**Hand-over after the visit to the rural network operator**

They run 12 kV overhead lines and want a pole-mounted vacuum circuit breaker with a hand-worked disconnector on its outgoing side, so that crews can see the line is open before they climb. They take 3,000 a year. It is a mid-priced product: reliability comes before the last saving, but it is no showpiece.

**Electrical:** 630 A, 50 Hz; breaks 20 kA, carries it for 4 s, makes on 50 kA peak. Withstands 42 kV for a minute and 75 kV impulse. Outdoor creepage at least 240 mm. 10,000 operations. Duty O – 0.3 s – CO, ready to close again within 10 s. Visible gap at least 160 mm.

**Working it:** 220 V DC from their separate controller, and by hook stick from the ground when the supply is dead. Crews pull up to 250 N on the breaker's controls; the disconnector may need 450 N at most (IEC 62271-102). The breaker must not close with the disconnector part-way, and the disconnector must not move while the breaker is closed.

**Measuring:** the controller expects 600/5 A from both outer phases and 20/1 A for the residual current.

**Fitting:**
- Crate room 1,300 long, 1,000 deep, 800 mm high, disconnector closed. Their winch allows 220 kg.
- Either bolted to a platform (M16, 350 x 400 mm) or hung under an 85 mm square cross arm.
- Incoming jumpers arrive 280 mm apart. Both sides take bar end 40: two 13 mm holes, 40 mm apart, the first 20 mm from the end. A line may pull 500 N.
- Earth lug for M12.

**Environment:** rain, dust and sun for decades, with rare maintenance. They ask for IP65 on every enclosure.

---

The hard demands pull against each other. 75 kV impulse wants distance, while the crate and a 220 kg winch want a small box. Closing by hook stick without a supply wants stored energy. I start with what surrounds the vacuum interrupters.

**What fills the box**

The tank holds about 80 litres. Oil would add 80 x 0.88 = 70 kg, and 172 + 70 = 242 kg is over the winch's limit. Air weighs nothing, but 75 kV needs about 120 mm in it. My live blocks are 90 wide at a phase pitch of 135, which leaves 45 between them; in air the pitch becomes 210 and the tank grows by 150. I choose SF6 at atmospheric pressure, with each pole in its own moulded box, so two 6 mm walls also stand between phases. The price is a greenhouse gas that must be recovered at service. The EU bans it in new switchgear of this voltage from 2026, so the operator must be asked whether it is allowed there. Breaking happens in the vacuum, so the gas only insulates and cools.

One valve evacuates and fills the tank, so the walls must bear a vacuum: 434 x 415 x 0.1 MPa = 18 kN on a side. They are 3 mm sheet, and the sides and back have welded 30 x 6 ribs; their stress is still to be worked out. A 1 bar bursting disc on the lid vents upward. Studs and blind bosses are welded on, and the lid and cover gaskets are unpierced bands inside the studs. Each bushing hole circles a single phase, so the tank sides and bushing clamps are stainless 304; ordinary steel would form a magnetic ring and heat up.

The jumpers are 280 apart. Straight bushings at that pitch would widen the tank by 145 each way and push the controls forward as much, to about 1,050 deep against 1,000 allowed. So the outer bushings bend out by 35°, and on the incoming side their conductors bend back to the palms.

**The current path**

The smallest section clear of holes is the flexible link's, 40 x 6: 630 / 240 = 2.6 A/mm². But 20 kA for 4 s would heat it from an assumed 90 °C to about 320, and handbooks stop bare copper at 200: it must grow to about 40 x 9, and the 50 x 6 risers, at about 225, and the 20 mm rods and 40 x 8 bars, at about 210, be tested with it, and thickened if they too pass 200. At an assumed 150 microohms a pole the loss is 3 x 630² x 0.00015 = 179 W, which leaves through copper, gas and walls. The contacts part by 9 mm, and closing squeezes the contact springs 3 mm further, from 1,300 to 2,000 N. At 50 kA, with an assumed contact spot of 0.8 mm radius, the contacts repel each other with roughly 10⁻⁷ x I² x ln(24/0.8) = 850 N, so they should stay shut.

The two phase transformers and the residual one sit inside the tank round the bushing stubs, where they need no weather protection.

**Storing one closing stroke**

A magnetic actuator has fewer pieces, but it needs a charged capacitor, and the crew may have no supply. I use a closing spring, charged by motor or lever. Closing loads the opening spring, and the closing spring is charged again while the breaker stands closed, which gives O – 0.3 s – CO.

The closing spring goes from 550 to 1,720 N over twice its 25 mm crank: 57 J. The contact springs take 3 x 1,650 x 0.003 = 15 J and the opening spring about 12 J. The rest covers friction and speed. A cam turns the output shaft, steeply over the gap and gently over the wipe, where the load is. A coupler, the main shaft, insulating links and bell cranks carry the motion to the poles. A catch held by a half shaft keeps the breaker closed.

The motor gives 15 N m at 20 rpm. Through an 11:30 chain that is 15 x 30/11 x 0.93 = 38 N m, and the spring asks 31. After a closing the sprocket has a full turn to make: 360° at 44°/s is 8.2 s. The sprocket runs loose and pushes through a pawl, which a fixed pin lifts out before the latch, so the motor can't load the latch. By hand, 31 N m at the lever's 208 mm eye is 149 N square to the lever, and 170 N for an upright pull at the end of its stroke, before friction and the return spring.

**A gap that can be seen**

Blades in line with the bushings would put the line terminals 280 beyond the bushings' tips, about 1,340 overall and too long for the crate. Upright blades beside the tank fit. Three separately hooked blades would need three interlocks; one shaft needs one. It turns 60° and swings the blades 63° through push insulators. The smallest gap, from a live push-rod end to the jaw, is about 185 mm. A toggle spring past centre holds both ends of travel.

The breaker's pointer turns a lock segment, which stops the shaft while the breaker is closed. In the other direction, the closing latch can lift only by pushing a bolt out of the cover and a rocker's nose into a notch on the disconnector shaft. The notches line up only at fully open and fully closed.

The line's 500 N on the upper hole of a line terminal acts 75 mm above its screws. Less the two screw holes, 23 x 8 of copper is left there and sees 152 MPa, so that piece is CuCr1Zr.

**Making 3,000 a year**

Most steel is laser-cut, bent and welded, which suits this volume without dies. The tank sides and the deep cover repay press tools: beads and returns at one stroke, and no seams round the mechanism. Boxes and links are moulded SMC; bushings are epoxy gelled round their conductors, with silicone sheds. Cam, latches and pawls are case-hardened 16MnCr5, ground where they work. I buy the motor, chain, bearings, buffer, switches, relay, flexible links, contact bands and bursting disc.

**Putting it together**

The tank is welded, then gets its transformers. The outer poles go in through the top, then the middle one, then the rear bearing, the main shaft through the front window, the front bearing, the links and the opening spring. The mechanism is mounted as a tested unit. Bushings plug into the poles and are clamped where they settle. Then come the cover, terminal board, glands, levers, lock bolt and lid, and after gas filling the disconnector, interlock link, carrying frame and hanger.

**Against the brief**

- *Crate:* met, 1,160 x 890 x 689; 751 high with the hanger bolts upright. Open blades reach further out.
- *Mass:* met. 172 kg is my estimate; a tally of everything drawn, ribs included, comes nearer 194. Both are under 220, but weigh the first one.
- *Platform, cross arm, 280 palms, bar end 40, M12 earth:* met. The arm has only 1 mm to spare between the bolts, so its tolerance must be asked of the operator, and the bolts set wider if it is more. Outgoing terminals stand 260 apart.
- *Line pull of 500 N:* met at the line terminal by calculation, 152 MPa against a yield of some 300; bushings, post insulators and their beam to be tested.
- *Creepage:* met, about 270 on the push insulators, the shortest.
- *Visible gap:* met, about 185.
- *220 V DC:* met; motor, coils and relay are made for it.
- *Ready in 10 s:* met by calculation, 8.2 s.
- *Interlocks:* met in the geometry; their strength against a 450 N pull to be tested.
- *Current ratings (the 4 s only with the thicker flexible link), voltage withstand, duty, 10,000 operations, transformer accuracy, decades outdoors:* to be tested.
- *Hook stick:* charging met by calculation, as 170 N and about 8 for the return spring leave 72 for friction; the controls' strength under 250 N to be tested. The disconnector is to be tested: I estimate 210 N greased but 430 N dry, close to the 450 limit; if it proves higher, the lever must be longer.
- *IP65:* missed on the side box, which is rainproof only; tank and cover to be tested. Before release the side box's push-up hood must give way to a closed body with a gasketed lid and a membrane vent, tested with them; it must leave room to fit the cover nut and the carrying frame's lower front bolt behind it, which now go on with the hood off. From its washer the bolt needs 23 + 6 = 29 mm to come straight out; a fixed wall in the hood's place would leave 20, and the terminal board begins at 34. Whether the wall fits into the 5 mm between, or the frame has to go on before the cover, is still to be worked out. The model still has the push-up hood.
- *Cost:* not costed.

Some margins are thin and stay open. With a friction of 0.2 in all pins and bushes the closing spring has only 1.15 times its load, so grease matters; if it won't last between services, needle bearings must replace the bushes. The cam leaves the trip latch about 7 ms to drop in, and it needs about 6; it must be timed, and its reset springs stiffened if it comes late. The closing spring is drawn with reduced hooks at 900 MPa; full-size hooks, which our coiler makes, would see 1,170, and that is still open: either the coiler makes the reduced hooks or the wire must be thicker. Long laser-cut edges need brushing by hand before coating. Opening the cover means recovering the gas, removing the levers, pointers and interlock pieces, and unsoldering the terminal board.

design.py (build123d, millimetres) builds the pieces and their assembly, and ends with product, the parts list, where each made piece names the folder of its shop programs. Its other words: bodies: what moves as one, the first standing still; joins: how the copies of a body hold; joints: a tree, each at 0 in the pose drawn; holds_by: the pair that keeps a setting, or hand, or load; stops: copies that meet at the end of a range; loops: pins that close a linkage; couples: gears, screws, belts and cables; followers: pushed along until they touch; springs: their two ends; order: each copy with the way it comes from, and how far; show: about six seconds of the product at work; stands: false if it is held, hung or bolted down; mounted: what a wall, door or bench holds; slack: loose by nature, but captive; carries: the load of its use; yearly: how many are made in a year; spec: the ratings, loads, sizes and flows of such a product; drives: what moves each axis; tools: tool points with their payload; harnesses: wires and cables with their ends, holds and runs, cut to length; fills: oil, gas, sand, potting or vacuum in a vessel, not drawn. Part 1 of 9:

FILE: design.py
"""Outdoor pole-mounted vacuum circuit breaker, 12 kV 630 A 20 kA, with disconnector.

It stands with the breaker open, the closing spring discharged and the disconnector closed.
Pairs of numbers are (x, z); angles are seen from the controls, anticlockwise positive.
"""
import math
from collections import defaultdict, namedtuple

from build123d import *


ON_BASE = (Align.CENTER, Align.CENTER, Align.MIN)
HANGING = (Align.CENTER, Align.CENTER, Align.MAX)
CUT = Mode.SUBTRACT
UP, DOWN, LEFT, RIGHT, FRONT, BACK = (0, 0, 1), (0, 0, -1), (-1, 0, 0), (1, 0, 0), (0, -1, 0), (0, 1, 0)
BOTH = (-1, 1)
Boss, Cup = namedtuple("Boss", "d length thread depth"), namedtuple("Cup", "d depth t hole")
Spring = namedtuple("Spring", "outside wire fitted free coils hook", defaults=[None])  # hook: the mean diameter of hooks that are smaller than the coils
Lever = namedtuple("Lever", "wide t eye end notch mouth")  # for the hook stick: the end lies beyond the eye, the notch before it and across


def polar(radius, angle, at=(0, 0)):
    return at[0] + radius * math.cos(math.radians(angle)), at[1] + radius * math.sin(math.radians(angle))


def heading(a, b):
    return math.degrees(math.atan2(b[1] - a[1], b[0] - a[0]))


def turned(point, angle, at=(0, 0)):
    return polar(math.hypot(*point), heading((0, 0), point) + angle, at)


def knee(a, ra, b, rb, side):
    """Where links of length ra from a and rb from b meet; side 1 is left of the line from a to b."""
    span = math.dist(a, b)
    return polar(ra, heading(a, b) + side * math.degrees(math.acos((ra**2 + span**2 - rb**2) / (2 * ra * span))), a)


# Tank
TANK_X, TANK_Y, TANK_BOTTOM, TANK_TOP = 232, 217, 60, 480  # half length, half width, heights
WALL, WALL_RETURN, FLOOR_T = 3, 32, 4
RIM_T, BAND_H = 5, 17
RIM_OPENING = (400, 380)
WALL_H = TANK_TOP - RIM_T - TANK_BOTTOM
FLOOR_Z = TANK_BOTTOM + FLOOR_T
BEADS_Z, BEAD_LENGTH, BEAD_W, BEAD_H = (317, 355, 393), 310, 18, 2.5
GASKET_T, GASKET_GAP, GASKET_W = 5, 4, 7.5  # bands inside the studs, whose collars stop the squeeze
RIB_T, RIB_H, RIB_SNIPE, SHORT_RIB, LONG_RIB = 6, 30, (65, 4), 376, 420  # with them the walls bear a vacuum, and the 1 bar of the bursting disc
RIB_X, SIDE_RIB_Z, BACK_RIB_Z = 73, 290, 259
LID_Z, LID_T, LID_LIP = TANK_TOP + GASKET_GAP, 3, 11
LID_GASKET = (410, 382, 20)  # its window
LID_STUD_X, LID_STUD_Y, CATCH_Y = 220, 206, 69
CATCH_STUDS = [(s * LID_STUD_X, CATCH_Y) for s in BOTH]
CAPPED_STUDS = [(x, s * LID_STUD_Y) for s in BOTH for x in (-LID_STUD_X, -RIB_X, RIB_X, LID_STUD_X)] + [(s * LID_STUD_X, -CATCH_Y) for s in BOTH]
RELIEF_AT, RELIEF_BORE, RELIEF_D, RELIEF_T, DISC_T = (115, -68), 50, 102, 5, 2  # bursting disc
DESICCANT_AT = (0, -60)  # under the lid
RELIEF_STUDS = [polar(42, a) for a in range(45, 360, 90)]
FOOT_PITCH, FOOT_HOLE_PITCH, FOOT_WEB_X, FOOT_WIDTH, FOOT_LENGTH, FOOT_T = 350, 400, 151, 44, 470, 4
FOOT_STUD_Y = 130
BOSS_Y, BOSS_Z, BOSS_FLAT, BOSS_COLLAR, FRAME_BOLT_X = 199, (303, 441), 11, 8, 257
FRAME_Y, PACKING = BOSS_Y + BOSS_FLAT, 2  # hanger and disconnector stand off their bosses; washers fill what the welding leaves
EARTH_AT, EARTH_BOSS, FRAME_BOSS = (-197, 83), Boss(25, 36, 12, 22), Boss(25, 38, 10, 16)  # the earth boss stands at y, z
WIRE_AT, WIRE_HOLE = (-60, 358), 40
SHAFT_WINDOW = [(-75, -138), (40, -138), (40, -20), (15, -20), (15, 15), (-15, 15), (-15, -20), (-75, -20)]  # about the main shaft
LID_OVERHANG, LID_CORNER, CATCH_NOTCH = (3, 4), 34, 30  # over the rim; the lips stop so far from a corner
LID_CATCH, LID_CATCH_BAR = [(17, -12), (17, 1.5), (-15, 1.5), (-15, 71), (-31, 71)], (25, 3)  # its middle line, from the stud
HANDLE_X, HANDLE_BAR, HANDLE_END, STRUT_TOP, STRUT_ENDS = 381, (25, 5), 15, (-333, 437), (13, 10)  # the ends run on so far past their bolt or weld
HANDLE_EDGE = 1  # the carrying frame is round-edged flat bar

# Hanger
HANGER_TOP, HANGER_T, HANGER_WIDTH, HANGER_FLANGE, HANGER_Y = 570, 4, 200, 26, (-300, 252)
HANGER_PLATE_Y, HANGER_PLATE_Z, HANGER_BOLT_X, HANGER_BOLT_Z = 248, 450, 57, 467
HANGER_FOOT, HANGER_BACK_TOP, HANGER_WINDOW, HANGER_WINDOW_Z = 152, 154, 76, 63  # widths of the end plates; the round window in the rear one
LUG, LUG_BORE, RING_NUT = (130, 45), 10.5, 46
LUG_Y, LUG_WIDTH, EYE_X, EYE_Z, EYE_BOLT, EYE_NUT, EYE_JAM_NUT = (-255, 122), 34, 50, 601, (14, 150), 101, 7
EYE_REST = -math.degrees(math.atan2(EYE_Z - HANGER_TOP + 2 * HANGER_T, HANGER_WIDTH / 2 - 2 * HANGER_T - EYE_X)
                         - math.asin((EYE_BOLT[0] / 2 + 2 * HANGER_T) / math.hypot(EYE_Z - HANGER_TOP + 2 * HANGER_T, HANGER_WIDTH / 2 - 2 * HANGER_T - EYE_X)))
HANGER_BOSS = Boss(18, HANGER_PLATE_Y - PACKING - TANK_Y - WALL, 10, 22)
EYE_D, EYE_BORE, EYE_THREAD, EYE_WIDTH = 20, 10.4, 90, LUG_WIDTH - 2 * HANGER_T - 1
CLAMP_BAR, CLAMP_BAR_HOLE, CLAMP_BAR_TOE = (50, 12), 15, (120, 38, 20)  # over a 63 arm it bears 23 kN a bolt, and the nuts get 35 N m, 12.5 kN; its toes: bend from the hole, length, angle
EYE_SWING = (186, 177)  # until the left bolt meets the other eye, and the clamp bar on the right one the lugs
CLAMP_BAR_SEAT, CLAMP_BAR_DIP = 82, 15.3  # along the bolt; it hangs down onto the relief ring
RING_D, RING_ENDS, RING_R, RING_THREAD = 10, (-58, 82), 20, 20
RING_FOOT = (5, 9)  # the rings, which are the pivots of the bolts, are screwed on after the hanger is galvanised
RATING_PLATE, RATING_Z = (124, 76), 521
RATING_RIVETS = [(a * 57, b * 33) for a in BOTH for b in BOTH]

# Bushings; lengths run outward from the wall
AXIS_Z, PHASE_PITCH, PALM_PITCH = 180, 135, 280
PHASES = (PHASE_PITCH, 0, -PHASE_PITCH)
PALM_W, PALM_T, PALM_END, PALM_HOLE = 40, 8, 338, 13  # bar end 40
PALM_HOLES = (20, 60)  # from the end
ROD_D, ROD_INSIDE, STUB_D, STUB_LENGTH, CORE_D, WALL_HOLE, WALL_FLATS = 20, 81, 56, 51, 38, 77, 61
BUSHING_FLOAT = (1, 2)  # each way, across and up: a bushing finds its place by its rod in the pole, and is then clamped
FLANGE_D, FLANGE_T, CLAMP_T, CLAMP_EAR = 126, 24, 8, (56, 11)  # the radii that an ear joins
STUB_GROOVES, STUB_GROOVE, SEAL_GROOVE = range(-43, -12, 10), 3, (45.5, 52, 4)  # the seal's: radii and depth
NECK_START, NECK_R, NECK_END = FLANGE_T + CLAMP_T, (50, 47, 44, 42, 40), 76  # its radii, from the clamp to the sheds
SPLAY, SPLAY_R, SPLAY_NECK = 35, 68, 40  # the outer bushings: angle, radius, straight before the sheds
ROD_LEAD, PALM_FLAT, PALM_TAPER, PALM_BEND_R = 1, 74, 23, 30  # the rod's lead-in; its flattened end; the bend back to the palm
PALM_OUT, SPLAY_RISE = PALM_PITCH - PHASE_PITCH, polar(SPLAY_R + PALM_BEND_R, 180 - SPLAY, (SPLAY_R + PALM_BEND_R, NECK_START))
SPLAY_SLANT = (PALM_OUT - SPLAY_RISE[0]) / math.sin(math.radians(SPLAY))
PALM_STRAIGHT = PALM_END - polar(SPLAY_SLANT, 90 - SPLAY, SPLAY_RISE)[1]
SLEEVE_LENGTH, SLEEVE_R, CORE_LENGTH = 147, (33, 21), 142  # radii at the first shed and at the tip
FIRST_SHED, SHED_PITCH, SHED_R, SHED_COUNT = 6, 23, (50.5, 39.5), 6
ROD_STUD, RISER_SEAT, RISER_H, RISER_BOLT, BAR_LAP, BAR_BEND_R = 33, 12, 45, 32, 17, 9  # the ends under the disconnector
RISER_W, RISER_T, RISER_SLOT, RISER_SHORT_SLOT, NUT_FLANGE = 50, 6, 10, 6, (44, 3)  # three slots and the contact nuts take up 5 each way: in height, across and along the stud
CLAMP_BOLTS, CLAMP_BOSS = [(0, 87), (-54, -64), (54, -64)], Boss(18, FLANGE_T - 0.3, 10, 20)  # the bosses are lower than the flange, so that the bolts squeeze it
CT_BORE, CT_T, CT_EAR, CT_EAR_T, CT_RESIN, CT_WINDING, CT_LEAD = 62, 35, 12, 8, 3, 2, (83, 25)  # current transformers
CT_R, ZERO_SEQUENCE_R = 75, 54  # 850 mm2 of iron saturate at 37 V: 600/5, 10P20 at 5 VA and 10P10 at 10 VA

# Poles
GAP, WIPE, SLOT_ROOM = 9, 3, 1.5  # the rail's slots set the contact force, the drive stud's nut the wipe
BOX_X, BOX_Y, BOX_FLOOR, BOX_TOP, BOX_WALL, BOX_PORT = 175, 54, -62, 72, 6, 25  # half length and half width at the floor
SADDLE_X, SADDLE_H, KEEL, BOX_ROOT = 14, 36, (5, 14), BOX_WALL / 2  # keel, feet, bosses and saddle meet the walls with this radius
RAIL, RAIL_Z, RAIL_T, RAIL_SCREW_X, RAIL_SETTING, PEDESTAL_X = (386, 40), 75, 8, 184, 2, 155
FLOOR_BOSS = Boss(25, RAIL_Z - FLOOR_Z, 8, RAIL_Z - FLOOR_Z)
BLOCK_X, BLOCK_LENGTH, BLOCK_WIDTH, BLOCK_TOP, BLOCK_WING, BLOCK_EDGE = 135, 34, 44, (20, 36), 10, 2  # tops: link block, fixed block
BLOCK_SCREW_X, BLOCK_SCREW_Y, WING_HOLE = (-160, 145), 35, 9  # link block, fixed block
BLOCK_SEATS, BOX_FEET = [Pos(x, s * BLOCK_SCREW_Y, BOX_FLOOR) for x in BLOCK_SCREW_X for s in BOTH], [Pos(s * PEDESTAL_X, 0, RAIL_Z + RAIL_T - AXIS_Z) for s in BOTH]
BOX_INSERT, INSERT_PLACES = (8, 12, 14), [at * Rot(X=180) for at in BLOCK_SEATS] + BOX_FEET
CONTACT_BAND, BAND_MOUTH, BAND_FLOOR = (ROD_D, ROD_D + 2, 18), ROD_D + 1, 13  # the floor of its socket, from the block's inner face
BAND_LEAD, LOW_HEAD, LOW_HEAD_SEAT = 1.5, 5, (18.5, 7)  # the screw of the fixed stem and its conical washer are sunk in that floor
CHEEK_SCREWS, CHEEK_THREAD, CHEEK_T = [(-145, -17), (-145, -37)], (8, 14), 4
BOTTLE_X, BOTTLE_LENGTH, BOTTLE_D, BOTTLE_BORE, BOTTLE_RIB = 1, 116, 80, 68, 6
CAP_LIP, BRAZE_GAP = (0.5, 5), 0.1  # the caps meet the ceramic with a thin lip, which yields as the braze cools; so does the soft copper of the vapour shield
CONTACT_X, CONTACT_D, CONTACT_T, CONTACT_SPIGOT = 70, 48, 8, (14, 3)  # face of the fixed contact
CONTACT_SLOTS, CONTACT_SLOT, CONTACT_SLOT_AT, FIXED_STEM_D = 4, (28, 2.5), (16, 14.5), (25, 32)  # the fixed stem and its collar
STEM_END, STEM_D, STEM_HEAD, STEM_KEYWAY, BELLOWS_END = -48, 22, 30, (5, 2, 66), 33  # keyway: wide, deep, long
END_CAP, BELLOWS_SHIELD, VAPOUR_SHIELD = Cup(76, 12, 1.5, 28), Cup(52, 18, 1, STEM_D), Cup(62, 68, 1, 50)
BELLOWS_START, BELLOWS_D = BOTTLE_X - END_CAP.depth + END_CAP.t, (30, 42)
FIXED_COLLAR, FIXED_SHOULDER = (x - CONTACT_X - CONTACT_T for x in (BOTTLE_X + BOTTLE_LENGTH + END_CAP.depth - END_CAP.t, BLOCK_X))
FIXED_THREAD, STEM_THREAD, GUIDE_FLANGE, GUIDE_LENGTH, GUIDE_DRAFT, GUIDE_RELIEF, GUIDE_FLUTE = (8, 19), (10, 23), (44, 3), 24, 0.6, 0.8, 1.8
STEM_CLAMP, CLAMP_Z, CLAMP_CORNER, CLAMP_SLIT, PINCH_Z, PINCH_SCREW = 20, (-39, 26), 4, 2, 17, (6, 6.6)
BRAID_W, BRAID_T, BRAID_BOLT, BRAID_THREAD = 40, 6, -27, (8, 16)
CONTACT_SPRING = Spring(30, 6, 46, 51.5, 4)  # 1,300 N at the touch, 2,000 N when closed
TRUNNION_X, TRUNNION_D, TRUNNION_T, TRUNNION_BORE = -102, 32, 16, 12
STUD_D, STUD_SEAT, STUD_ENDS = 16, CONTACT_SPRING.fitted + TRUNNION_T, (20, 15)  # the drive stud: the nut's seat, its threaded ends
STUD_FLATS = ((STUD_D, 13), 14, 26)
CHEEK_Z, CHEEK_HEEL, CHEEK_NOSE = (-46, 54), -130, (-74, -14)
THRUST_PLATE, THRUST_T, THRUST_Z = (92, 26), 8, 86  # its lower edge, from the floor of the box
THRUST_STEP = (27.5, BOX_FLOOR + THRUST_Z - 0.5)  # in the fixed block: from its inner face, above the axis
BELL_AT, BELL_DOWN, BELL_UP, FORK_GAP = (-96, AXIS_Z + 40), 40, 72, 34
BELL_EYES, BELL_FORK, BELL_BRIDGE = (13, 11), (24, 8), (-22, 22, 48)  # radii; the fork's width and its reach past the trunnion; the bridge's x, from, to
BELL_LEAN = -math.degrees(math.atan2(BELL_AT[0] - TRUNNION_X, BELL_DOWN))
BELL_PIN = polar(BELL_UP, 90 + BELL_LEAN, BELL_AT)

# Main shaft, all
MAIN_AT, MAIN_CRANK, LINK_LENGTH = (115, 378), 40, 199.5
STROKE, CAM_LIFT, FULL_STROKE = 45, 47, 48  # closed on the catch; on the top of the cam, while the catch drops in; on the stop
MAIN_PIN = knee(MAIN_AT, MAIN_CRANK, BELL_PIN, LINK_LENGTH, 1)
LINK_BAR, LINK_RIBS, LINK_RIB_R, CRANK_HUB_R = (22, 10), range(44, 160, 14), 18, 20
MAIN_D, MAIN_REAR_Y, BEARING = 25, 209, (20, 47, 14)  # 20204, which aligns itself by 4 degrees, on a g6 seat in an N7 bore
REAR_SEAT, SUPPORT_RING = 20, (20.1, 28, 2)  # the shaft is clamped in its front bearing, and floats 4 each way in the rear one; DIN 988
HOUSING_D, HOUSING_H, HOUSING_MOUTH, HOUSING_STUD, HOUSING_EAR = 58, 17.5, 40, 48, 6
SPRING_LEVER_Y, SPRING_ARM, SPRING_ARM_ANGLE, OPENING_Y = 184, 45, 112.5, 158
OPENING_SPAN, OPENING_SPRING = 245, Spring(34, 4.5, 257.8, 207.5, 32)  # 255 N open, 430 N closed, 830 MPa in its hooks; a spring that pulls is measured over them
OPENING_PIN = polar(SPRING_ARM, SPRING_ARM_ANGLE, MAIN_AT)
OPENING_POST = (OPENING_PIN[0] - OPENING_SPAN, OPENING_PIN[1])
PAD, PAD_T = 100, 6  # welded to the back wall under the opening post and the buffer's bracket
PAD_Y = TANK_Y - WALL - PAD_T
OPENING_REACH, OPENING_NECK = PAD_Y - OPENING_Y, (16, 10, 2.5)  # post, neck, half its length
BUFFER_AT, BUFFER_SEAT, BUFFER_STROKE, BUFFER_D = (70, SPRING_LEVER_Y - 4, MAIN_AT[1] - 14), 340, 10, 20
BRACKET_W, BRACKET_NOSE, BRACKET_T, BRACKET_PAD_Z = 40, 18, 15, 297
COUPLER_ARM, COUPLER_ANGLE, COUPLER_Y, COUPLER_T = 45, 212.5, -236, 12

# Mechanism cover and controls
COVER_W, COVER_H, COVER_Z, COVER_FACE_Y, COVER_R, COVER_EDGE, COVER_FLANGE = 400, 296, 270, -440, 50, 20, 32
COVER_T, COVER_ROOT, COVER_Y = 3, 6, -TANK_Y - GASKET_GAP
COVER_STUDS = [(x, s * 168) for s in BOTH for x in (-123, 0, 123)] + [(s * 220, z) for s in BOTH for z in (-118, 0, 118)]
COVER_DEPTH, COVER_RIM = COVER_Y - COVER_FACE_Y, (COVER_W + 2 * COVER_FLANGE, COVER_H + 2 * COVER_FLANGE, COVER_R + COVER_FLANGE)
COVER_GASKET = (COVER_W + 2 * COVER_ROOT, COVER_H + 2 * COVER_ROOT, COVER_R + COVER_ROOT)  # its window; the tank's seams are ground flush under it
COVER_RIBS_Z, COVER_RIB_H = (243, 375), 25  # inside its face
HAND_AT, OUTPUT_AT, FLAG_AT, CONTROL_AT = (-125, 323), (125, 323), (-35, 206), (42, 206)
GLAND_D, GLAND_T, GLAND_STUDS, GLAND_STUD_HOLE = 75, 5, [polar(27, a) for a in (90, 210, 330)], 9
GLAND_BORE, GLAND_HUB, GLAND_HOLE = 14.3, (28, 9), 26  # a gland centres itself on its shaft, up to 2 off its hole, and is then screwed tight
GLAND_NECK, GLAND_BUSH, GLAND_WASHER = (22, -13), (14.1, 16, 10), (5.3, 15, 1.2)  # the bush in its neck takes the pull on the lever off the seals
SHAFT_GROOVES, FACE_GROOVE = [(18.1, z - 1.7, z + 1.7) for z in (0.5, 5.5)], (33, 40, 2)  # O-rings for gas and weather: diameter, from, to; inside, outside, depth
HAND_Y, POINTER_Y, FLAG_Y, CONTROL_Y = -466, -461, -454, -460  # back faces of the levers and pointers; each clears its gland and nuts by 4 or more, as the cover may stand 2 off its place
POINTER_HUB, POINTER_SPIGOT = (26, 8), 20  # behind the pointer
HAND_ANGLE, HAND_SWING, HAND_EYE, HAND_JOGGLE = 155, 54, 208, [(30, 3), (98, 23)]
CONTROL_SWING, CONTROL_EYE, CONTROL_BENDS, CONTROL_JOGGLE, CONTROL_TAG = 20, 136, (23, 33), 26, 66
HAND_LEVER, CONTROL_LEVER, FLAG_LENGTH, FLAG_T = Lever(32, 6, 20, 16, (28, -16), 17), Lever(30, 4, 17, 13.5, (23, 13), 15), 70, 2
POINTER_TIP, POINTER_TAIL, FLAG_ANGLE = polar(86, 209), polar(64, 82), 261
TAG, TAG_RIVET, RIVET_HOLE = (56, 26, 0.5), 24, 2.7
POSITION_PLATE, POSITION_PLATE_AT, CHARGE_PLATE, CHARGE_PLATE_AT = (66, 120), (51, 308), (140, 25), (-26, 154)
LABEL, LABEL_AT = (75, 50), (-78, -350)  # on top of the cover, at x and y
VALVE_AT, PLUG_AT, SOCKET_AT, SOCKET_HOLE, SOCKET_PINS = (-154, 173), (50, -293), (-120, -386), 36.5, (11, 14)  # its pins: radius, count
SOCKET_FLANGE, SOCKET_STUDS = (72, 8), [polar(29, a) for a in range(45, 360, 90)]
PORT_D, PORT_H, PORT_HOLE, VALVE_THREAD = 25, 8, 16, (12, 12.5)  # the valve's boss and the plug
VALVE_END, VALVE_SEAT, VALVE_CHAMBER, VALVE_THROAT, VALVE_LIFT = -32, -12, 12, 7, 3  # self-sealing fill valve; places count from the cover's face
POPPET_STEM, POPPET_HEAD, POPPET_LIP, POPPET_GROOVE, POPPET_RING, POPPET_TIP = 3, 10, (6.6, 1), (-10.8, -9.2), (5, 1.5), -3
RETAINER_T, RETAINER_PORT, RETAINER_PORTS, VALVE_SPRING = 5, 2, [polar(4, a) for a in range(0, 360, 90)], Spring(7, 0.7, 13, 18, 6)  # 7 N shut
SIDE_BOX_X, SIDE_BOX_Y, SIDE_BOX_Z, SIDE_BOX_T, DRIP_EDGE = -271, (-394, -242), (173, 361), 1.5, 9
SIDE_BASE_T, HOOD_RUNNER = 4, (10, 10, 30)  # the runners: wide, from, to
SIDE_BOX = (SIDE_BOX_Y[1] - SIDE_BOX_Y[0], SIDE_BOX_Z[1] - SIDE_BOX_Z[0], -SIDE_BOX_X - COVER_W / 2)  # wide, high, deep
SIDE_GLANDS, SIDE_SCREWS = [(s * 46, 42) for s in BOTH], [(s * 12, 62) for s in BOTH]  # across, out from the cover
BOARD_AT, BOARD_D, BOARD_T, BOARD_HOLE, BOARD_GROOVE = (-12, 122), 100, 8, 60, (32.5, 36.5, 2.3)  # gas-tight terminal board of the transformers
STUD_COLLAR, STUD_WAIST, STUD_THREAD, STUD_TAIL, SOLDER_CUP = 10, (7, 2.5, BOARD_T - 2.5), 5, (4, 11), (2, 6)
BOARD_STUDS, BOARD_POLES = [polar(43, a) for a in range(45, 360, 90)], [polar(18, a) for a in range(0, 360, 60)]
SHORTING_AT, SHORTING_BLOCK, SHORTING_FOOT, SHORTING_STUD = (-6.5, 44), (80, 24, 26), (106, 3), 47  # the transformers' shorting block in the side box
SHORTING_WAYS, SHORTING_PITCH, SHORTING_ENTRY, SIDE_EARTH_AT, STUD_WASHER = 7, 11, 10, (58, 100), (5.3, 11, 1.2)

# Spring mechanism, all
REAR_Y, FRONT_Y, PLATE_T = -258, -328, 5  # back faces of the two plates
INNER_Y, OUTER_Y = REAR_Y - PLATE_T - 2, FRONT_Y - PLATE_T - 2  # first free plane before each plate
MOUNTS, MECHANISM_BOSS = [(-110, 400), (20, 400), (-60, 140), (110, 140)], Boss(20, -REAR_Y - TANK_Y, 8, 20)
REAR_PLATE, MOTOR_WINDOW, WIRE_WINDOW, BUSH_WALL = (-185, 128, 175, 412), 58, (70, (-50, 355)), 2
FRONT_PLATE = [(-185, 155), (-35, 155), (-25, 134), (20, 134), (30, 155), (170, 155), (170, 385), (-185, 385)]
CAM_AT, CHARGED, CAM_ROOT, CAM_NOSE = (48, 323), 191, -38, 340
# Lift for each degree: steep over the gap, flat over the wipe. At every angle the spring has 1.6 times the load, and 1.15 times with a friction of 0.2 in all pins and bushes,
# so the cam runs clear of the roller even from rest, and a trip always follows.
CAM_SLOPES = [(193, 0), (202, 1), (212, 1), (233, 0.24), (280, 0.24), (305, 0.18), (319, 0)]
CAM_RISE = CAM_SLOPES[0][0], CAM_SLOPES[-1][0]
STOP_ARM, STOP_ARM_HUB = [(45, 0), (43, -10)], (20, 283)  # its tip; the hub's radius, and where the back meets it
CAM_Y, LEVER_Y, LEVER_T, LATCH_Y = -278, (INNER_Y - 0.5, -305.5), 8, -318
CAM_T, GROUND_T = 24, 7.5  # the cam, and the stop arm, output levers, catch, latch and pawls: both faces are ground, from plate of 25 and 8
ROLLER_ARM, ROLLER_ANGLE, ROLLER_D, ROLLER_PIN = 50, 155, 32, 12
SECTOR_R, HOOK_WAY, HOOK_LAP, HOOK_ROOT = 40, 261, 3.5, 6.5  # the latched edge of the sector: its heading, and how far the hook's face runs inside and outside the rim
SECTOR = (250, HOOK_WAY + STROKE)
ROLLER_NEEDLES = (ROLLER_PIN, 18, 12)  # two HK1212 bear 2 kN between them, and are each rated for 7.3 at rest
ROLLER = (ROLLER_NEEDLES[1] - 0.02, ROLLER_D, LEVER_Y[0] - LEVER_Y[1] - GROUND_T - 0.5)
ROLLER_AT = polar(ROLLER_ARM, ROLLER_ANGLE, OUTPUT_AT)
SEAT, ARM_SEAT, END_SEAT, LEVER_SEAT = (25, 21), (26, 23), (20, 16), (14, 10)  # diameter, across the flats
LEVER_SQUARE = 10  # the charging and the control lever sit on squares, whose flanks bear 190 MPa under the hook stick's 250 N
COLLAR_D, SPACER_BORE, PIVOT_D, LINK_EYE, SMALL_HUB_D = 28, 20.5, 10, 10.1, 22
CAM_BEARING, CAM_BEARING_FLANGE, SHIM = (20, 37, 9), (40, 2), (20.1, COLLAR_D, 0.5)  # F6904 at the rear, on a k6 seat in an N7 bore; DIN 988
NEEDLE_BEARING, SLEEVE_FLANGE = (22, 28, 10), (40, 2.3)  # HK2210 in front: it bears 3.6 kN, and is rated for 10.5 at rest
STOP_ARM_Y, NEEDLE_Y, DOG_Y = LATCH_Y + 0.5, FRONT_Y + SLEEVE_FLANGE[1], OUTER_Y - 1
CAM_TOOLING, ARM_TOOLING, LATCH_TOOLING, CATCH_TOOLING = (8.5, (0, 42)), (4.5, (28, -7)), (6.6, (-30, -20)), (6.6, (24, -1))  # holes for a screw of the milling fixture
END_THREAD, LEVER_THREAD, HAND_THREAD, PILLAR = (8, 20), (6, 16), (10, 21), Boss(16, REAR_Y - PLATE_T - FRONT_Y, 8, 16)
ROLLER_STOP = polar((ROLLER_D + PILLAR.d) / 2, 0, polar(ROLLER_ARM, ROLLER_ANGLE - FULL_STROKE, OUTPUT_AT))
PILLARS = [(-150, 365), ROLLER_STOP, (-75, 170), (150, 172)]
MAIN_END, OUTPUT_ENDS = MAIN_REAR_Y - COUPLER_Y + LEVER_T - 0.8, (REAR_Y - COUPLER_Y + 0.2, REAR_Y - POINTER_Y + 2.8)
SMALL_SHAFT, SMALL_SHAFT_START, SMALL_CLIPS = 14, -6, (-3.35, REAR_Y - OUTER_Y)  # the grooves, from the back of the rear plate
BUSH_SEATS, STUD_HOLE, STOP_HOLE = [d + 2 * BUSH_WALL for d in (END_SEAT[0], SMALL_SHAFT)], 8.1, 8
CATCH_AT, CATCH_TAIL, CATCH_TAIL_ANGLE, CATCH_TAIL_W, CATCH_OVER = (80, 275), 70, 300, (14, 7.5), 3  # the tail tapers; the catch swings so far past its seat
CATCH_TIP, CATCH_ROOT = (polar(SECTOR_R + r, HOOK_WAY, (OUTPUT_AT[0] - CATCH_AT[0], OUTPUT_AT[1] - CATCH_AT[1])) for r in (-HOOK_LAP, HOOK_ROOT))
CATCH_HEEL, CATCH_BELLY, CATCH_BACK = (46, 11), [(0, -9), (40, -13), (48, -2)], [(28, 10.5), (0, 9)]
CATCH_OUT = heading(CATCH_AT, knee(CATCH_AT, math.hypot(*CATCH_TIP), OUTPUT_AT, SECTOR_R, -1)) - heading((0, 0), CATCH_TIP)
HALF_SHAFT_AT = polar(CATCH_TAIL + 1, CATCH_TAIL_ANGLE - 6, CATCH_AT)
HALF_SHAFT_FLAT = heading(HALF_SHAFT_AT, knee(HALF_SHAFT_AT, 7, CATCH_AT, CATCH_TAIL, -1))
PADDLE_Y, PADDLE_T, PADDLE_RESET, PADDLE_TRIP = -286, 6, 12, -10
PADDLE_SPINE, PADDLE_R = [(-28, 0), (-14, 0), (30, 0), (47, -4)], (3.5, 4.5, 4.5, 3)
HALF_SHAFT_NOTCH, HALF_SHAFT_END = (REAR_Y - INNER_Y - 0.7, LEVER_T + 1.5), REAR_Y - OUTER_Y + 4
PADDLE_HUB, PADDLE_COLLAR, PADDLE_ROOT = (REAR_Y - PADDLE_Y - 2, REAR_Y - PADDLE_Y + PADDLE_T + 2), 18, 1  # the hub: from, to; its ends; the radius of their shoulders
LATCH_AT, LATCH_ARM, LATCH_PIN, LATCH_NOSE = (100, 281), (37, -8), (6, (-45, -40)), (3, -5, -12)  # heights of the nose: top, bottom, throat
LATCH_LIFT, LATCH_KNOB, LATCH_HEEL = 12, (5, (28, 1)), (7, (0, -47))  # radius and place: the blocking cam holds the knob down, the lock bolt holds the heel
BLOCKING_R, BLOCKING_SPAN, BLOCKING_HUB, BLOCKING_T, BLOCKING_POST = 35.7, (287, 330), 16, 12, polar(30, 40)
BLOCKING_PIN = (6, turned((24, -3), BLOCKING_SPAN[0]))  # in the output lever; it takes the blocking cam off the latch in the last 13 degrees of opening
BLOCKING_Y, BLOCKING_ANCHOR, BLOCKING_SPRING = LEVER_Y[1] - GROUND_T - SHIM[2] - 0.05, (163, 283), Spring(6, 0.6, 64.2, 32.5, 35)  # 8 N to 2 N
FINGER, FINGER_R, TRIP_FINGER, SWITCH_FINGER, SWITCH_FINGER_Y, CLOSING_FINGER_Y = 40, (11, 5), -23, 246, -338, LATCH_Y + LEVER_T + 0.5
MAGNET_W, MAGNET_LENGTH, MAGNET_T, MAGNET_AXIS, COIL_STROKE, COIL_SCREWS = 36, 50, 4, 26, 16, (15, 35)  # trip and closing magnets
POLE_SPIGOT, POLE_FACE, POLE_MOUTH, PLUNGER_D, PLUNGER_CONE, PLUNGER_FLANGE = 10, 14, 17, 18, 5, (27, 2)
PLUNGER_GUIDE, RESIDUAL_GAP = (19, 22), 0.7  # a brass bush, by its seat and its collar; it stops the plunger so far short of the pole
BOBBIN_BARREL, BOBBIN_FLANGE, BOBBIN_BLEND, COIL_D = 21, (1.9, 1.6), 0.8, 35  # the flange at its root and its rim
MAGNET_SPRING = Spring(25, 1, 25, 38, 3)  # 3 N to 7 N
PLUNGER_NOSE = (POLE_MOUTH - PLUNGER_D) / 2 + PLUNGER_CONE - POLE_FACE - COIL_STROKE - RESIDUAL_GAP
STRIKER_PIN, STRIKER_BORE, STRIKER_SUNK, STRIKER_CORE, STRIKER_D, TRIP_HEAD, CLOSING_HEAD = 5, 5.5, 8.8, (4.8, 12), 10, 5, 25  # the pin is sunk in the plunger
TRIP_COIL_AT, CLOSE_COIL_AT = (158, 228), (18, 238)
CHAIN_PITCH, SPROCKET_TEETH, CHAIN_LINKS, CHAIN_CENTRES, CHAIN_ANGLE, CHAIN_Y = 9.525, (11, 30), 66, 214.7, 213, -345
CHAIN_INSIDE, CHAIN_ROLLER, CHAIN_PLATE = 5.72, 6.35, (8.2, 1.2)  # ISO 606 06B-1
TOOTH_W, TOOTH_SEAT = 5.2, 3.25  # teeth ISO 606 06B
LARGE_HUB, SMALL_HUB, MOTOR_SHAFT, MOTOR_PIN, MOTOR_SPIGOT = (76, 4.8), (22, 15), 12, 10, 26.2
DOG_R, DOG_NOTCH, DOG_T, DOG_HUB = 20, 15.5, 6, (26, 14)  # the drive dog: the large sprocket runs loose on its hub, and the motor pawl pushes the face of its one notch
MOTOR_PAWL_AT, MOTOR_PAWL_T, MOTOR_PAWL_R, MOTOR_PAWL_BACK = (18.5, -20.5), 5.5, (7, 3, 5), 12  # from the cam shaft; radii of hub, neck and knob; the slant of its back
MOTOR_PAWL_KNOB, MOTOR_PAWL_PIN, MOTOR_PAWL_HEAD, MOTOR_PAWL_POST = (-11.5, -14), (7, 9), (12, 1.5), 3  # the knob, from the pivot; the pin's shank and journal
MOTOR_PAWL_Y, MOTOR_PAWL_SPAN, MOTOR_PAWL_SPRING = CHAIN_Y + TOOTH_W / 2 + 0.2 + MOTOR_PAWL_T, 28, Spring(5, 0.6, 30.4, 24, 24)  # 4 N to 7 N
MOTOR_PAWL_HOOK = turned((10, 11), MOTOR_PAWL_BACK)
MOTOR_PAWL_ANCHOR = polar(MOTOR_PAWL_SPAN, 90 + MOTOR_PAWL_BACK, turned(MOTOR_PAWL_HOOK, 0, MOTOR_PAWL_AT))
SPROCKET_POST, SPROCKET_POST_AT, SPROCKET_SEAT = 6, polar(-5.5, MOTOR_PAWL_BACK, MOTOR_PAWL_ANCHOR), LARGE_HUB[1] + TOOTH_W / 2 - 0.2  # it carries the anchor of the pawl's spring
SPROCKET_POST_HOLE = CHAIN_Y + (TOOTH_W + MOTOR_PAWL_T) / 2 - MOTOR_PAWL_Y
KICK_AT, KICK_D = polar(37.8, 112, CAM_AT), 5  # this pin lifts the motor pawl out between dead centre and the latch, so that the motor can never load the latch
MOTOR_AT = polar(CHAIN_CENTRES, CHAIN_ANGLE, CAM_AT)
MOTOR_HOLES = [polar(35, a) for a in range(45, 360, 90)]
MOTOR_SCREWS = [turned(at, 0, MOTOR_AT) for at in MOTOR_HOLES]
THROW, THROW_ANGLE, STRAP_Y, STRAP_LENGTH, STRAP_BORE, STRAP_RING, STRAP_T, FLAG_ARM = 8, 195, -352, 142, 42, 9, 4, 21
THROW_AT, ECCENTRIC_Y = polar(THROW, THROW_ANGLE, CAM_AT), DOG_Y - DOG_HUB[1]
FLAG_PIN = knee(FLAG_AT, FLAG_ARM, THROW_AT, STRAP_LENGTH, -1)
RATCHET_Y, RATCHET_R, RATCHET_TEETH, RATCHET_T, RATCHET_HUB, ROOT_R = -357, (39, 45), 24, 10, 28, 1.6
PAWL_Y, CARRIER_Y, CRANK_Y, SPRING_CRANK = -358, -368, -375, (36, 10)  # the spring crank's hub and thickness
CARRIER_T, HAND_LINK_T, HAND_TAIL, THIN_ARM_T, LINK_PIN = 6, 5, (47, 8), 3, 6  # the hand arm's tail: length, half width
LATCH_STUD, PAWL_STUD, STUD_CLIP = (PLATE_T + 9, 8, SMALL_HUB_D, 2.4), (PLATE_T, 7.98, 12, FRONT_Y - PLATE_T - PAWL_Y - 0.1), GROUND_T + 0.3
PAWL_R, PAWL_ANGLES, PAWL_TAIL = 58, (65, 200), 14  # driving, holding
RATCHET_LAND = (12, 16)  # between these crests it has no teeth
CLOSING_THROW, CLOSING_ANGLE, CLOSING_Y, CLOSING_NECK, CRANK_PIN = 25, 195, -409, (20, 12, 4), (20, 14)  # the pin's collar and journal
SHEAVE_D, SHEAVE_BARREL, SHEAVE_FLANGE, HOOK_WASHER = 26, 19, 2, 2.5  # it turns on the crank pin; the spring's eyes slide on endways, and a washer and a clip keep each
SHEAVE_SEAT, HOOK_CLIP_Y = CRANK_Y - CLOSING_Y - CLOSING_NECK[2] - SHEAVE_FLANGE - 0.1, CLOSING_Y - CLOSING_NECK[2] - HOOK_WASHER - 0.3
CLOSING_SPAN, CLOSING_SPRING = 195, Spring(45, 7, 217.5, 194, 19, 27)  # 550 N to 1,720 N, 57 J; its coned ends keep the hooks at 900 MPa
CLOSING_PIN = polar(CLOSING_THROW, CLOSING_ANGLE, CAM_AT)
CLOSING_POST = polar(CLOSING_SPAN, CLOSING_ANGLE, CLOSING_PIN)
LATCH_SPAN, RESET_SPAN, RETURN_SPAN, POST_D, POST_NECK, STOUT_POST, STOUT_NECK = 30, 40, 80, 4, 2.4, 6, 3.6
LATCH_SPRING, RETURN_SPRING = Spring(6, 0.6, 33, 23, 20), Spring(12, 1.4, 83.8, 63, 29)  # the latter lifts the charging lever, with 23 N to 54 N
RESET_SPRING, TRIP_LATCH = Spring(9, 1.3, 44.3, 32.3, 13), ("catch", "half shaft")  # 59 N: these two hold within 6 ms, and the cam leaves them 7
RESET_BODIES = (*TRIP_LATCH, "control lever")
CATCH_POST, PADDLE_POST, LATCH_POST, FINGER_POST, HAND_POST = turned((50, 5), CATCH_TAIL_ANGLE), PADDLE_SPINE[1], (20, -5), (25, 0), (30, 0)
HOOKS = {  # small springs: the post on the moving piece, the way to the fixed post
    "catch": (turned(CATCH_POST, CATCH_OUT, CATCH_AT), 45),
    "half shaft": (turned(PADDLE_POST, 0, HALF_SHAFT_AT), 270),
    "closing latch": (turned(LATCH_POST, 0, LATCH_AT), 270),
    "control lever": (turned(FINGER_POST, 90, CONTROL_AT), 90),
    "driving pawl": (polar(PAWL_R + PAWL_TAIL, PAWL_ANGLES[0], CAM_AT), PAWL_ANGLES[0] + 90),
    "holding pawl": (polar(PAWL_R + PAWL_TAIL, PAWL_ANGLES[1], CAM_AT), PAWL_ANGLES[1] + 90),
}
ANCHORS = {name: polar(RESET_SPAN if name in RESET_BODIES else LATCH_SPAN, way, at) for name, (at, way) in HOOKS.items()}
RETURN_HOOK = turned(HAND_POST, PAWL_ANGLES[0], HAND_AT)
RETURN_ANCHOR = polar(RETURN_SPAN, 0, RETURN_HOOK)
HAND_STOP_D, HAND_STOP_REACH, STOP_FINGER, STOP_FINGER_REACH = 16, 40, 180, 30  # the stops that take the pull of the hook stick
HAND_STOPS = [turned((-HAND_STOP_REACH, -s * (HAND_TAIL[1] + HAND_STOP_D / 2)), PAWL_ANGLES[0] + swing, HAND_AT) for s, swing in zip(BOTH, (0, HAND_SWING))]
FINGER_FLANK = math.degrees(math.acos((FINGER_R[0] - FINGER_R[1]) / FINGER))
CONTROL_STOPS = [turned((FINGER_R[0] + STOP_HOLE / 2, -s * STOP_FINGER_REACH), STOP_FINGER + s * (FINGER_FLANK + CONTROL_SWING), CONTROL_AT) for s in BOTH]
RESET_Y = {body: face - 5.5 for body, face in zip(RESET_BODIES, (INNER_Y - LEVER_T, PADDLE_Y - PADDLE_T, CLOSING_FINGER_Y - LEVER_T))}
PADDLE_STOP_D, PADDLE_STOP_REACH = 14, 25
PADDLE_STOPS = [turned((PADDLE_STOP_REACH, -s * (PADDLE_R[2] + PADDLE_STOP_D / 2)), swing, HALF_SHAFT_AT) for s, swing in zip(BOTH, (PADDLE_RESET, PADDLE_TRIP))]
LATCH_STOP = turned((33, -7), heading((0, 0), LATCH_ARM), LATCH_AT)
AUX_LENGTH, AUX_PIN, AUX_SCREWS = 60, 68, [(16, 16), (-16, -16)]
LIMIT_AT, LIMIT_H, LIMIT_SCREWS, LIMIT_SETTING, LIMIT_TRAVEL = (-19, 166), 18, [(18, 2), (18, -23.4)], 4, 8  # with the cam on the latch, it is set in its slots 1 past its click
RELAY_AT, RELAY, RELAY_FOOT, RELAY_SCREW = (78, 238), (56, 26, 36), (76, 3), 33  # anti-pump relay
EARTH_STUD_AT, TOOTHED_WASHER, EARTH_LUG_T = (62, 172), (6.4, 11, 0.7), 0.8
EARTH_LUG_Y = FRONT_Y - PLATE_T - TOOTHED_WASHER[2]
SWITCH_SCREWS, LIMIT_SLOTS = [turned(at, 0, OUTPUT_AT) for at in AUX_SCREWS], [turned(at, 0, LIMIT_AT) for at in LIMIT_SCREWS]
RELAY_SCREWS = [turned((s * RELAY_SCREW, 0), 0, RELAY_AT) for s in BOTH]

# Disconnector
BLADE_PITCH = 260
BLADES_Y = (BLADE_PITCH, 0, -BLADE_PITCH)
BEAM_X, BEAM_Z, BEAM, BEAM_T, BEAM_LENGTH = 323, (268, 630), 65, 6, 664
POST_Y, POST_T, POST_W, MOUNT_T = 325, 5, 50, 6
POST_FLANGE, POST_FLANGE_Z, MOUNT_BACK, UPPER_MOUNT, LOWER_MOUNT_TOP = 42, 24, -16, (44, -15), 38  # from the shaft; from the mounts' bolts
INSULATOR_Z, INSULATOR_LENGTH, INSULATOR_SCREW, FITTING = (298, 594), 201, 13, (40, 62)
UPPER_BEAM, LOWER_BEAM, BEAM_HOLE = (BEAM, BEAM_Z[1] - INSULATOR_Z[1]), (40, INSULATOR_Z[0] - BEAM_Z[0]), 9  # flange, from the heel to the holes
FITTING_GROOVE, FITTING_THREAD, FITTING_PROUD, INSULATOR_CORE = (34, 47, 55), (8, 16), 1, 50
FITTING_PLACES, INSULATOR_CAP = [Pos(), Pos(Z=INSULATOR_LENGTH) * Rot(X=180)], 21  # the head stands bare so far; the nut of the line's lug lies beside it
SLEEVE_END = (31, 22)  # radius and length of the sleeve's two ends; the creepage is 280
POST_SHEDS_Z, POST_SHED_R, PUSH_SHEDS_Z, PUSH_SHED_R = range(34, 143, 27), (28, 41), range(16, 177, 32), (16, 28)  # radii of trunk and rim
TERMINAL_X, TERMINAL_T, TERMINAL_FOOT, TERMINAL_TOP = BEAM_X + INSULATOR_LENGTH, 8, 560, 689
HINGE_TERMINAL = (22, -22, -50)  # heights from the insulator: its head, and where the outer ones are cranked
BLADE_X, BLADE_W, BLADE_T, TONGUE_T, TONGUE_Z = 557, 32, 8, 12, 578
TONGUE_ROOT, TONGUE_W, TONGUE_BEVEL, HINGE_HOLE, BLADE_SPACER = TERMINAL_X + TERMINAL_T - BLADE_X, 36, 2, 8.1, (8.4, 14, TONGUE_T - 1.5)
TONGUE_SCREWS, TONGUE_THREAD, SUNK_HEAD, COUNTERSINK = (-7, 7), (6, 14), 13.44, 13.8  # from the middle of a tongue; ISO 10642 M6
BLADE_RELIEF, RELIEF_ENDS = (12, 0.5), (TONGUE_W / 2, TONGUE_Z - INSULATOR_Z[0] - TONGUE_W / 2)  # wide and deep; where it runs out, from the hinge
BLADE_HINGE, BLADE_PIN, BLADE_BOLT_Z, BLADE_TOP = (BLADE_X, INSULATOR_Z[0]), (BLADE_X, 392), 545, 600
BLADE_SPRING = Spring(16, 2.2, 19, 26, 3)  # 180 N, 160 N of it on the jaw; the lever's eye takes 430 N for the first 7 degrees with a friction of 0.3, 210 N greased
HINGE_SPRING = Spring(18, 3, 21, 27, 3)  # 420 N
YOKE, YOKE_T, YOKE_GAP, YOKE_WINDOW = (-14, -22, 32, 56), 2, 2, 19  # from its bolt: mouth, lower edge, back, upper edge
SHAFT_AT, SHAFT_D, SHAFT_Y, SHAFT_SWING, SHAFT_PIN_ANGLE = (292, 409), 25, (336, -537), 60, 10
PUSH_CRANK, PUSH_LENGTH, CRANK_T = 100, 280, 12
PUSH_PIN = knee(SHAFT_AT, PUSH_CRANK, BLADE_PIN, PUSH_LENGTH, 1)
LEVER_ANGLE, LEVER_EYE, LEVER_TAGS, HUB_LENGTH = 30, 247, (-122, 145), 30
LONG_LEVER, LONG_LEVER_END_R = Lever(42, 6, 32, 23, (46, 23), 22), 32
TOGGLE_Y, TOGGLE_CRANK, TOGGLE_ANGLE, SWIVEL_AT = -150, 65, 120, (SHAFT_AT[0], 592)
TOGGLE_PIN = polar(TOGGLE_CRANK, TOGGLE_ANGLE, SHAFT_AT)
TOGGLE_LUG_R, TOGGLE_LUG_Y, TOGGLE_SEATS = 19, 16, (24, 7)  # the spring's seats: from the pin, from the swivel
TOGGLE_SPRING = Spring(22, 3, round(math.dist(TOGGLE_PIN, SWIVEL_AT) - sum(TOGGLE_SEATS), 2), 115, 13)
LOCK_AT, LOCK_CRANK, LOCK_LINK, LOCK_LAP, LOCK_Y = (251, 326), 47, 123, (54, 69), (-204, POINTER_Y - 15)
LOCK_R, LOCK_SPREAD, TOOTH_R, STOP_R, STOP_PIN, STOP_LAP = 58, 18, 42, 32, 10, (15, 28)  # the stop plate laps its slot by a width and an angle
TAIL_PIN = turned(POINTER_TAIL, 0, OUTPUT_AT)
LOCK_PIN = knee(LOCK_AT, LOCK_CRANK, TAIL_PIN, LOCK_LINK, 1)
LOCK_SWING = heading(LOCK_AT, knee(LOCK_AT, LOCK_CRANK, turned(POINTER_TAIL, -STROKE, OUTPUT_AT), LOCK_LINK, 1)) - heading(LOCK_AT, LOCK_PIN)
LOCK_BOLT, LOCK_BOLT_Y, LOCK_BOLT_END, LOCK_BOLT_THREAD = 10, -320, 228, (6, 16)  # the closing latch can lift only by pushing it out of the cover
LOCK_BOLT_AT = turned((LATCH_HEEL[0], LATCH_HEEL[1][1]), 0, LATCH_AT)
LOCK_GUIDE, LOCK_SEALS_X, LOCK_SEAL, LOCK_GROOVE = (-25, 14), (190, 198), (7, 1.5), (7.6, 2)  # its guide's ends, from the cover's wall
ROCKER_T, ROCKER_HUB, ROCKER_FOOT, ROCKER_NOSE, NOSE_D = 8, 13, 10, 9, 8  # the bolt turns the rocker, whose nose must enter a notch of the lock tooth
NOTCH_RIM, NOTCH_ANGLE, NOTCH_DEPTH, NOTCH_PLAY, NOTCH_LAP = 34, 313, 10, 0.5, 25
NOSE_R = NOTCH_RIM + NOTCH_PLAY + NOSE_D / 2
NOSE_AT, ROCKER_Y = polar(NOSE_R, NOTCH_ANGLE, SHAFT_AT), 0.2 + ROCKER_T - POST_Y
ROCKER_ANCHOR, ROCKER_SPRING_Y, ROCKER_SPRING = polar(100, 260, NOSE_AT), -298, Spring(10, 1.2, 105.4, 67, 40)  # 25 N
SEGMENT_Y, THRUST_COLLAR, SHAFT_SHIM, SHAFT_SHIMS = ROCKER_Y + 0.2 + CRANK_T / 2, (25.2, 32, 7), (25.1, 35, 1), 3  # up to six shims take up the frame's width
BUSH_Y = POST_Y - 1.5
TOOTH_Y, STOP_PLATE_Y = THRUST_COLLAR[2] + CRANK_T / 2 - BUSH_Y, BUSH_Y - SHAFT_SHIMS * SHAFT_SHIM[2] - CRANK_T / 2  # these two locate the shaft
BOND_AT, BOND_THREAD, BOND_LUG_T = (SHAFT_AT[0], 560), (8, 18), 1.5  # the earth lead from the shaft's end to the rear post
SHAFT_PIN, SHAFT_LEAD, HUB_D, SHAFT_PINS_Y = 6, 0.4, 40, (STOP_PLATE_Y, TOOTH_Y, *BLADES_Y, TOGGLE_Y, SHAFT_Y[1] + HUB_LENGTH / 2)

CLEVIS_D, CLEVIS_NOSE, CLEVIS_PIN, CLEVIS_SLOT, CLEVIS_FLATS = 25, 12, 10, CRANK_T + 0.4, 24  # ends of the push insulators and the toggle rod
PUSH_SOCKET, PUSH_SLEEVE, PUSH_ROD, FORK_DEPTH, EYE_DEPTH, EYE_T = (38, 62), 44, 18, 30, 33, TONGUE_T - 4  # from the pin; 50 kA draw each blade 1.2 toward the eye
TOGGLE_ROD, TOGGLE_STUB, TOGGLE_SLOT, SWIVEL = (8, 123), (6, 10), 13, (25, 38, 24)  # swivel: diameter, length, spring seat
LOCK_ROD, LOCK_CLIP, LOCK_CROSS_PIN = 12, LOCK_Y[0] + POST_Y + POST_T + 0.2, LOCK_Y[0] - SEGMENT_Y

# Standard parts
HEXAGON = {4: (7, 2.8, 3.2), 5: (8, 3.5, 4.7), 6: (10, 4, 5.2), 8: (13, 5.3, 6.8), 10: (16, 6.4, 8.4), 12: (18, 7.5, 10.8), 14: (21, 8.8, 12.8), 20: (30, 12.5, 10)}  # flats, head, nut
CAP_HEAD = {4: (7, 3), 5: (8.5, 4), 6: (10, 5), 8: (13, 6), 10: (16, 7)}  # head, key
E_CLIP = {6: (5, 11, 0.7), 10: (8, 16, 1), 12: (10, 20, 1.2), 14: (12, 23, 1.3)}  # by shaft: groove, outside, thickness
COARSE, FINE = {4: 0.7, 5: 0.8, 6: 1, 8: 1.25, 10: 1.5, 12: 1.75, 14: 2}, 1.5  # pitches, ISO 261
CLEARANCE = {4: 4.5, 5: 5.5, 6: 6.6, 8: 9, 10: 11, 16: 18}  # holes for screws, ISO 273 medium
WELD_SCREW_HOLE, CLOSE_HOLE_M8 = {5: 5.1, 6: 6.1}, 8.4
EARTH_WASHER = {8: (8.4, 15, 0.8), 10: (10.5, 18, 0.9)}  # DIN 6798 A: their teeth bond through the paint
PLAY, CUT_PLAY, LEAD_IN = 0.06, 0.2, 0.5  # the play comes off a running shaft; a laser-cut or moulded guide has more
TIGHT, TURNED_TIGHT = 0.03, 0.05  # press fits of a ground and of a turned piece
K6, G6, N7 = 0.01, -0.015, -0.02  # the tight seat, the sliding seat and the bore of a rolling bearing, ISO 286
FORGE_DRAFT, CAST_DRAFT, MOULD_DRAFT = 5, 2, 1
DRILL_POINT, TAP_RUN_OUT = math.tan(math.radians(20)) / 2, 2  # a drill's point in diameters, the core hole under a thread in pitches


# Features that many pieces share; each works in the open sketch or part
def web(a, ra, b, rb):
    """Two round ends and the tangent web between them."""
    way, flare = heading(a, b), math.degrees(math.acos((ra - rb) / math.dist(a, b)))
    for at, radius in ((a, ra), (b, rb)):
        with Locations(at):
            Circle(radius)
    outline(polar(ra, way - flare, a), polar(rb, way - flare, b), polar(rb, way + flare, b), polar(ra, way + flare, a))


def outline(*points, radius=0, mode=Mode.ADD):
    area = sum(a[0] * b[1] - a[1] * b[0] for a, b in zip(points, points[1:] + points[:1]))
    with BuildSketch(mode=Mode.PRIVATE) as shape:
        Polygon(*(points if area > 0 else points[::-1]), align=None)
        if radius:
            fillet(shape.vertices(), radius)
    add(shape.sketch, mode=mode)


def patch(x0, y0, x1, y1, radius=0, mode=Mode.ADD):
    outline((x0, y0), (x1, y0), (x1, y1), (x0, y1), radius=radius, mode=mode)


def sector(radius, start, end):
    Circle(radius)
    outline((0, 0), polar(3 * radius, start), polar(3 * radius, end), mode=Mode.INTERSECT)


def bores(d, *points):
    with Locations(*(points or [(0, 0)])):
        Circle(d / 2, mode=CUT)


def flatted(seat, angle=0):
    with BuildSketch(mode=Mode.PRIVATE) as hole:
        Circle(seat[0] / 2)
        Rectangle(2 * seat[0], seat[1], rotation=angle, mode=Mode.INTERSECT)
    return hole.sketch


def flatted_bore(seat, angle=0):
    add(flatted(seat, angle), mode=CUT)


def round_roots(radius=3):
    """The inside corners of a milled outline."""
    offset(amount=radius)
    offset(amount=-radius)


def mill_flats(seat, z0, z1):
    with Locations(*[(0, s * ((seat[1] - PLAY) / 2 + 5), z0) for s in BOTH]):
        Box(2 * seat[0], 10, z1 - z0, align=ON_BASE, mode=CUT)


def mill_square(z0, z1):
    with Locations((0, 0, z0)), PolarLocations((LEVER_SQUARE - PLAY + SMALL_SHAFT) / 2, 4):
        Box(SMALL_SHAFT, SMALL_SHAFT, z1 - z0, align=ON_BASE, mode=CUT)


def cross_hole(across, z, angle=90):
    drill(POST_D, across, (*polar(1, angle), 0), (*polar(-across / 2, angle), z))


def lean(height, draft=MOULD_DRAFT):
    return height * math.tan(math.radians(draft))


def drill(d, depth, way, *mouths):
    for mouth in mouths:
        with Locations(Plane(mouth, z_dir=way)):
            Cylinder(d / 2, depth, align=ON_BASE, mode=CUT)


def core_hole(d, pitch=None):
    return round(d - (pitch or COARSE[d]) + 0.01, 1)


def tap(d, depth, way, *mouths, pitch=None):
    """A thread with its core hole, which ends in the drill's point."""
    core, floor = core_hole(d, pitch) / 2, depth + TAP_RUN_OUT * (pitch or COARSE[d])
    section = half_section((0, 0), (d / 2, 0), (d / 2, depth), (core, depth), (core, floor), (0, floor + 2 * core * DRILL_POINT))
    hole = revolve(section, Axis.Z, mode=Mode.PRIVATE)
    with Locations(*[Plane(mouth, z_dir=way) for mouth in mouths]):
        add(hole, mode=CUT)
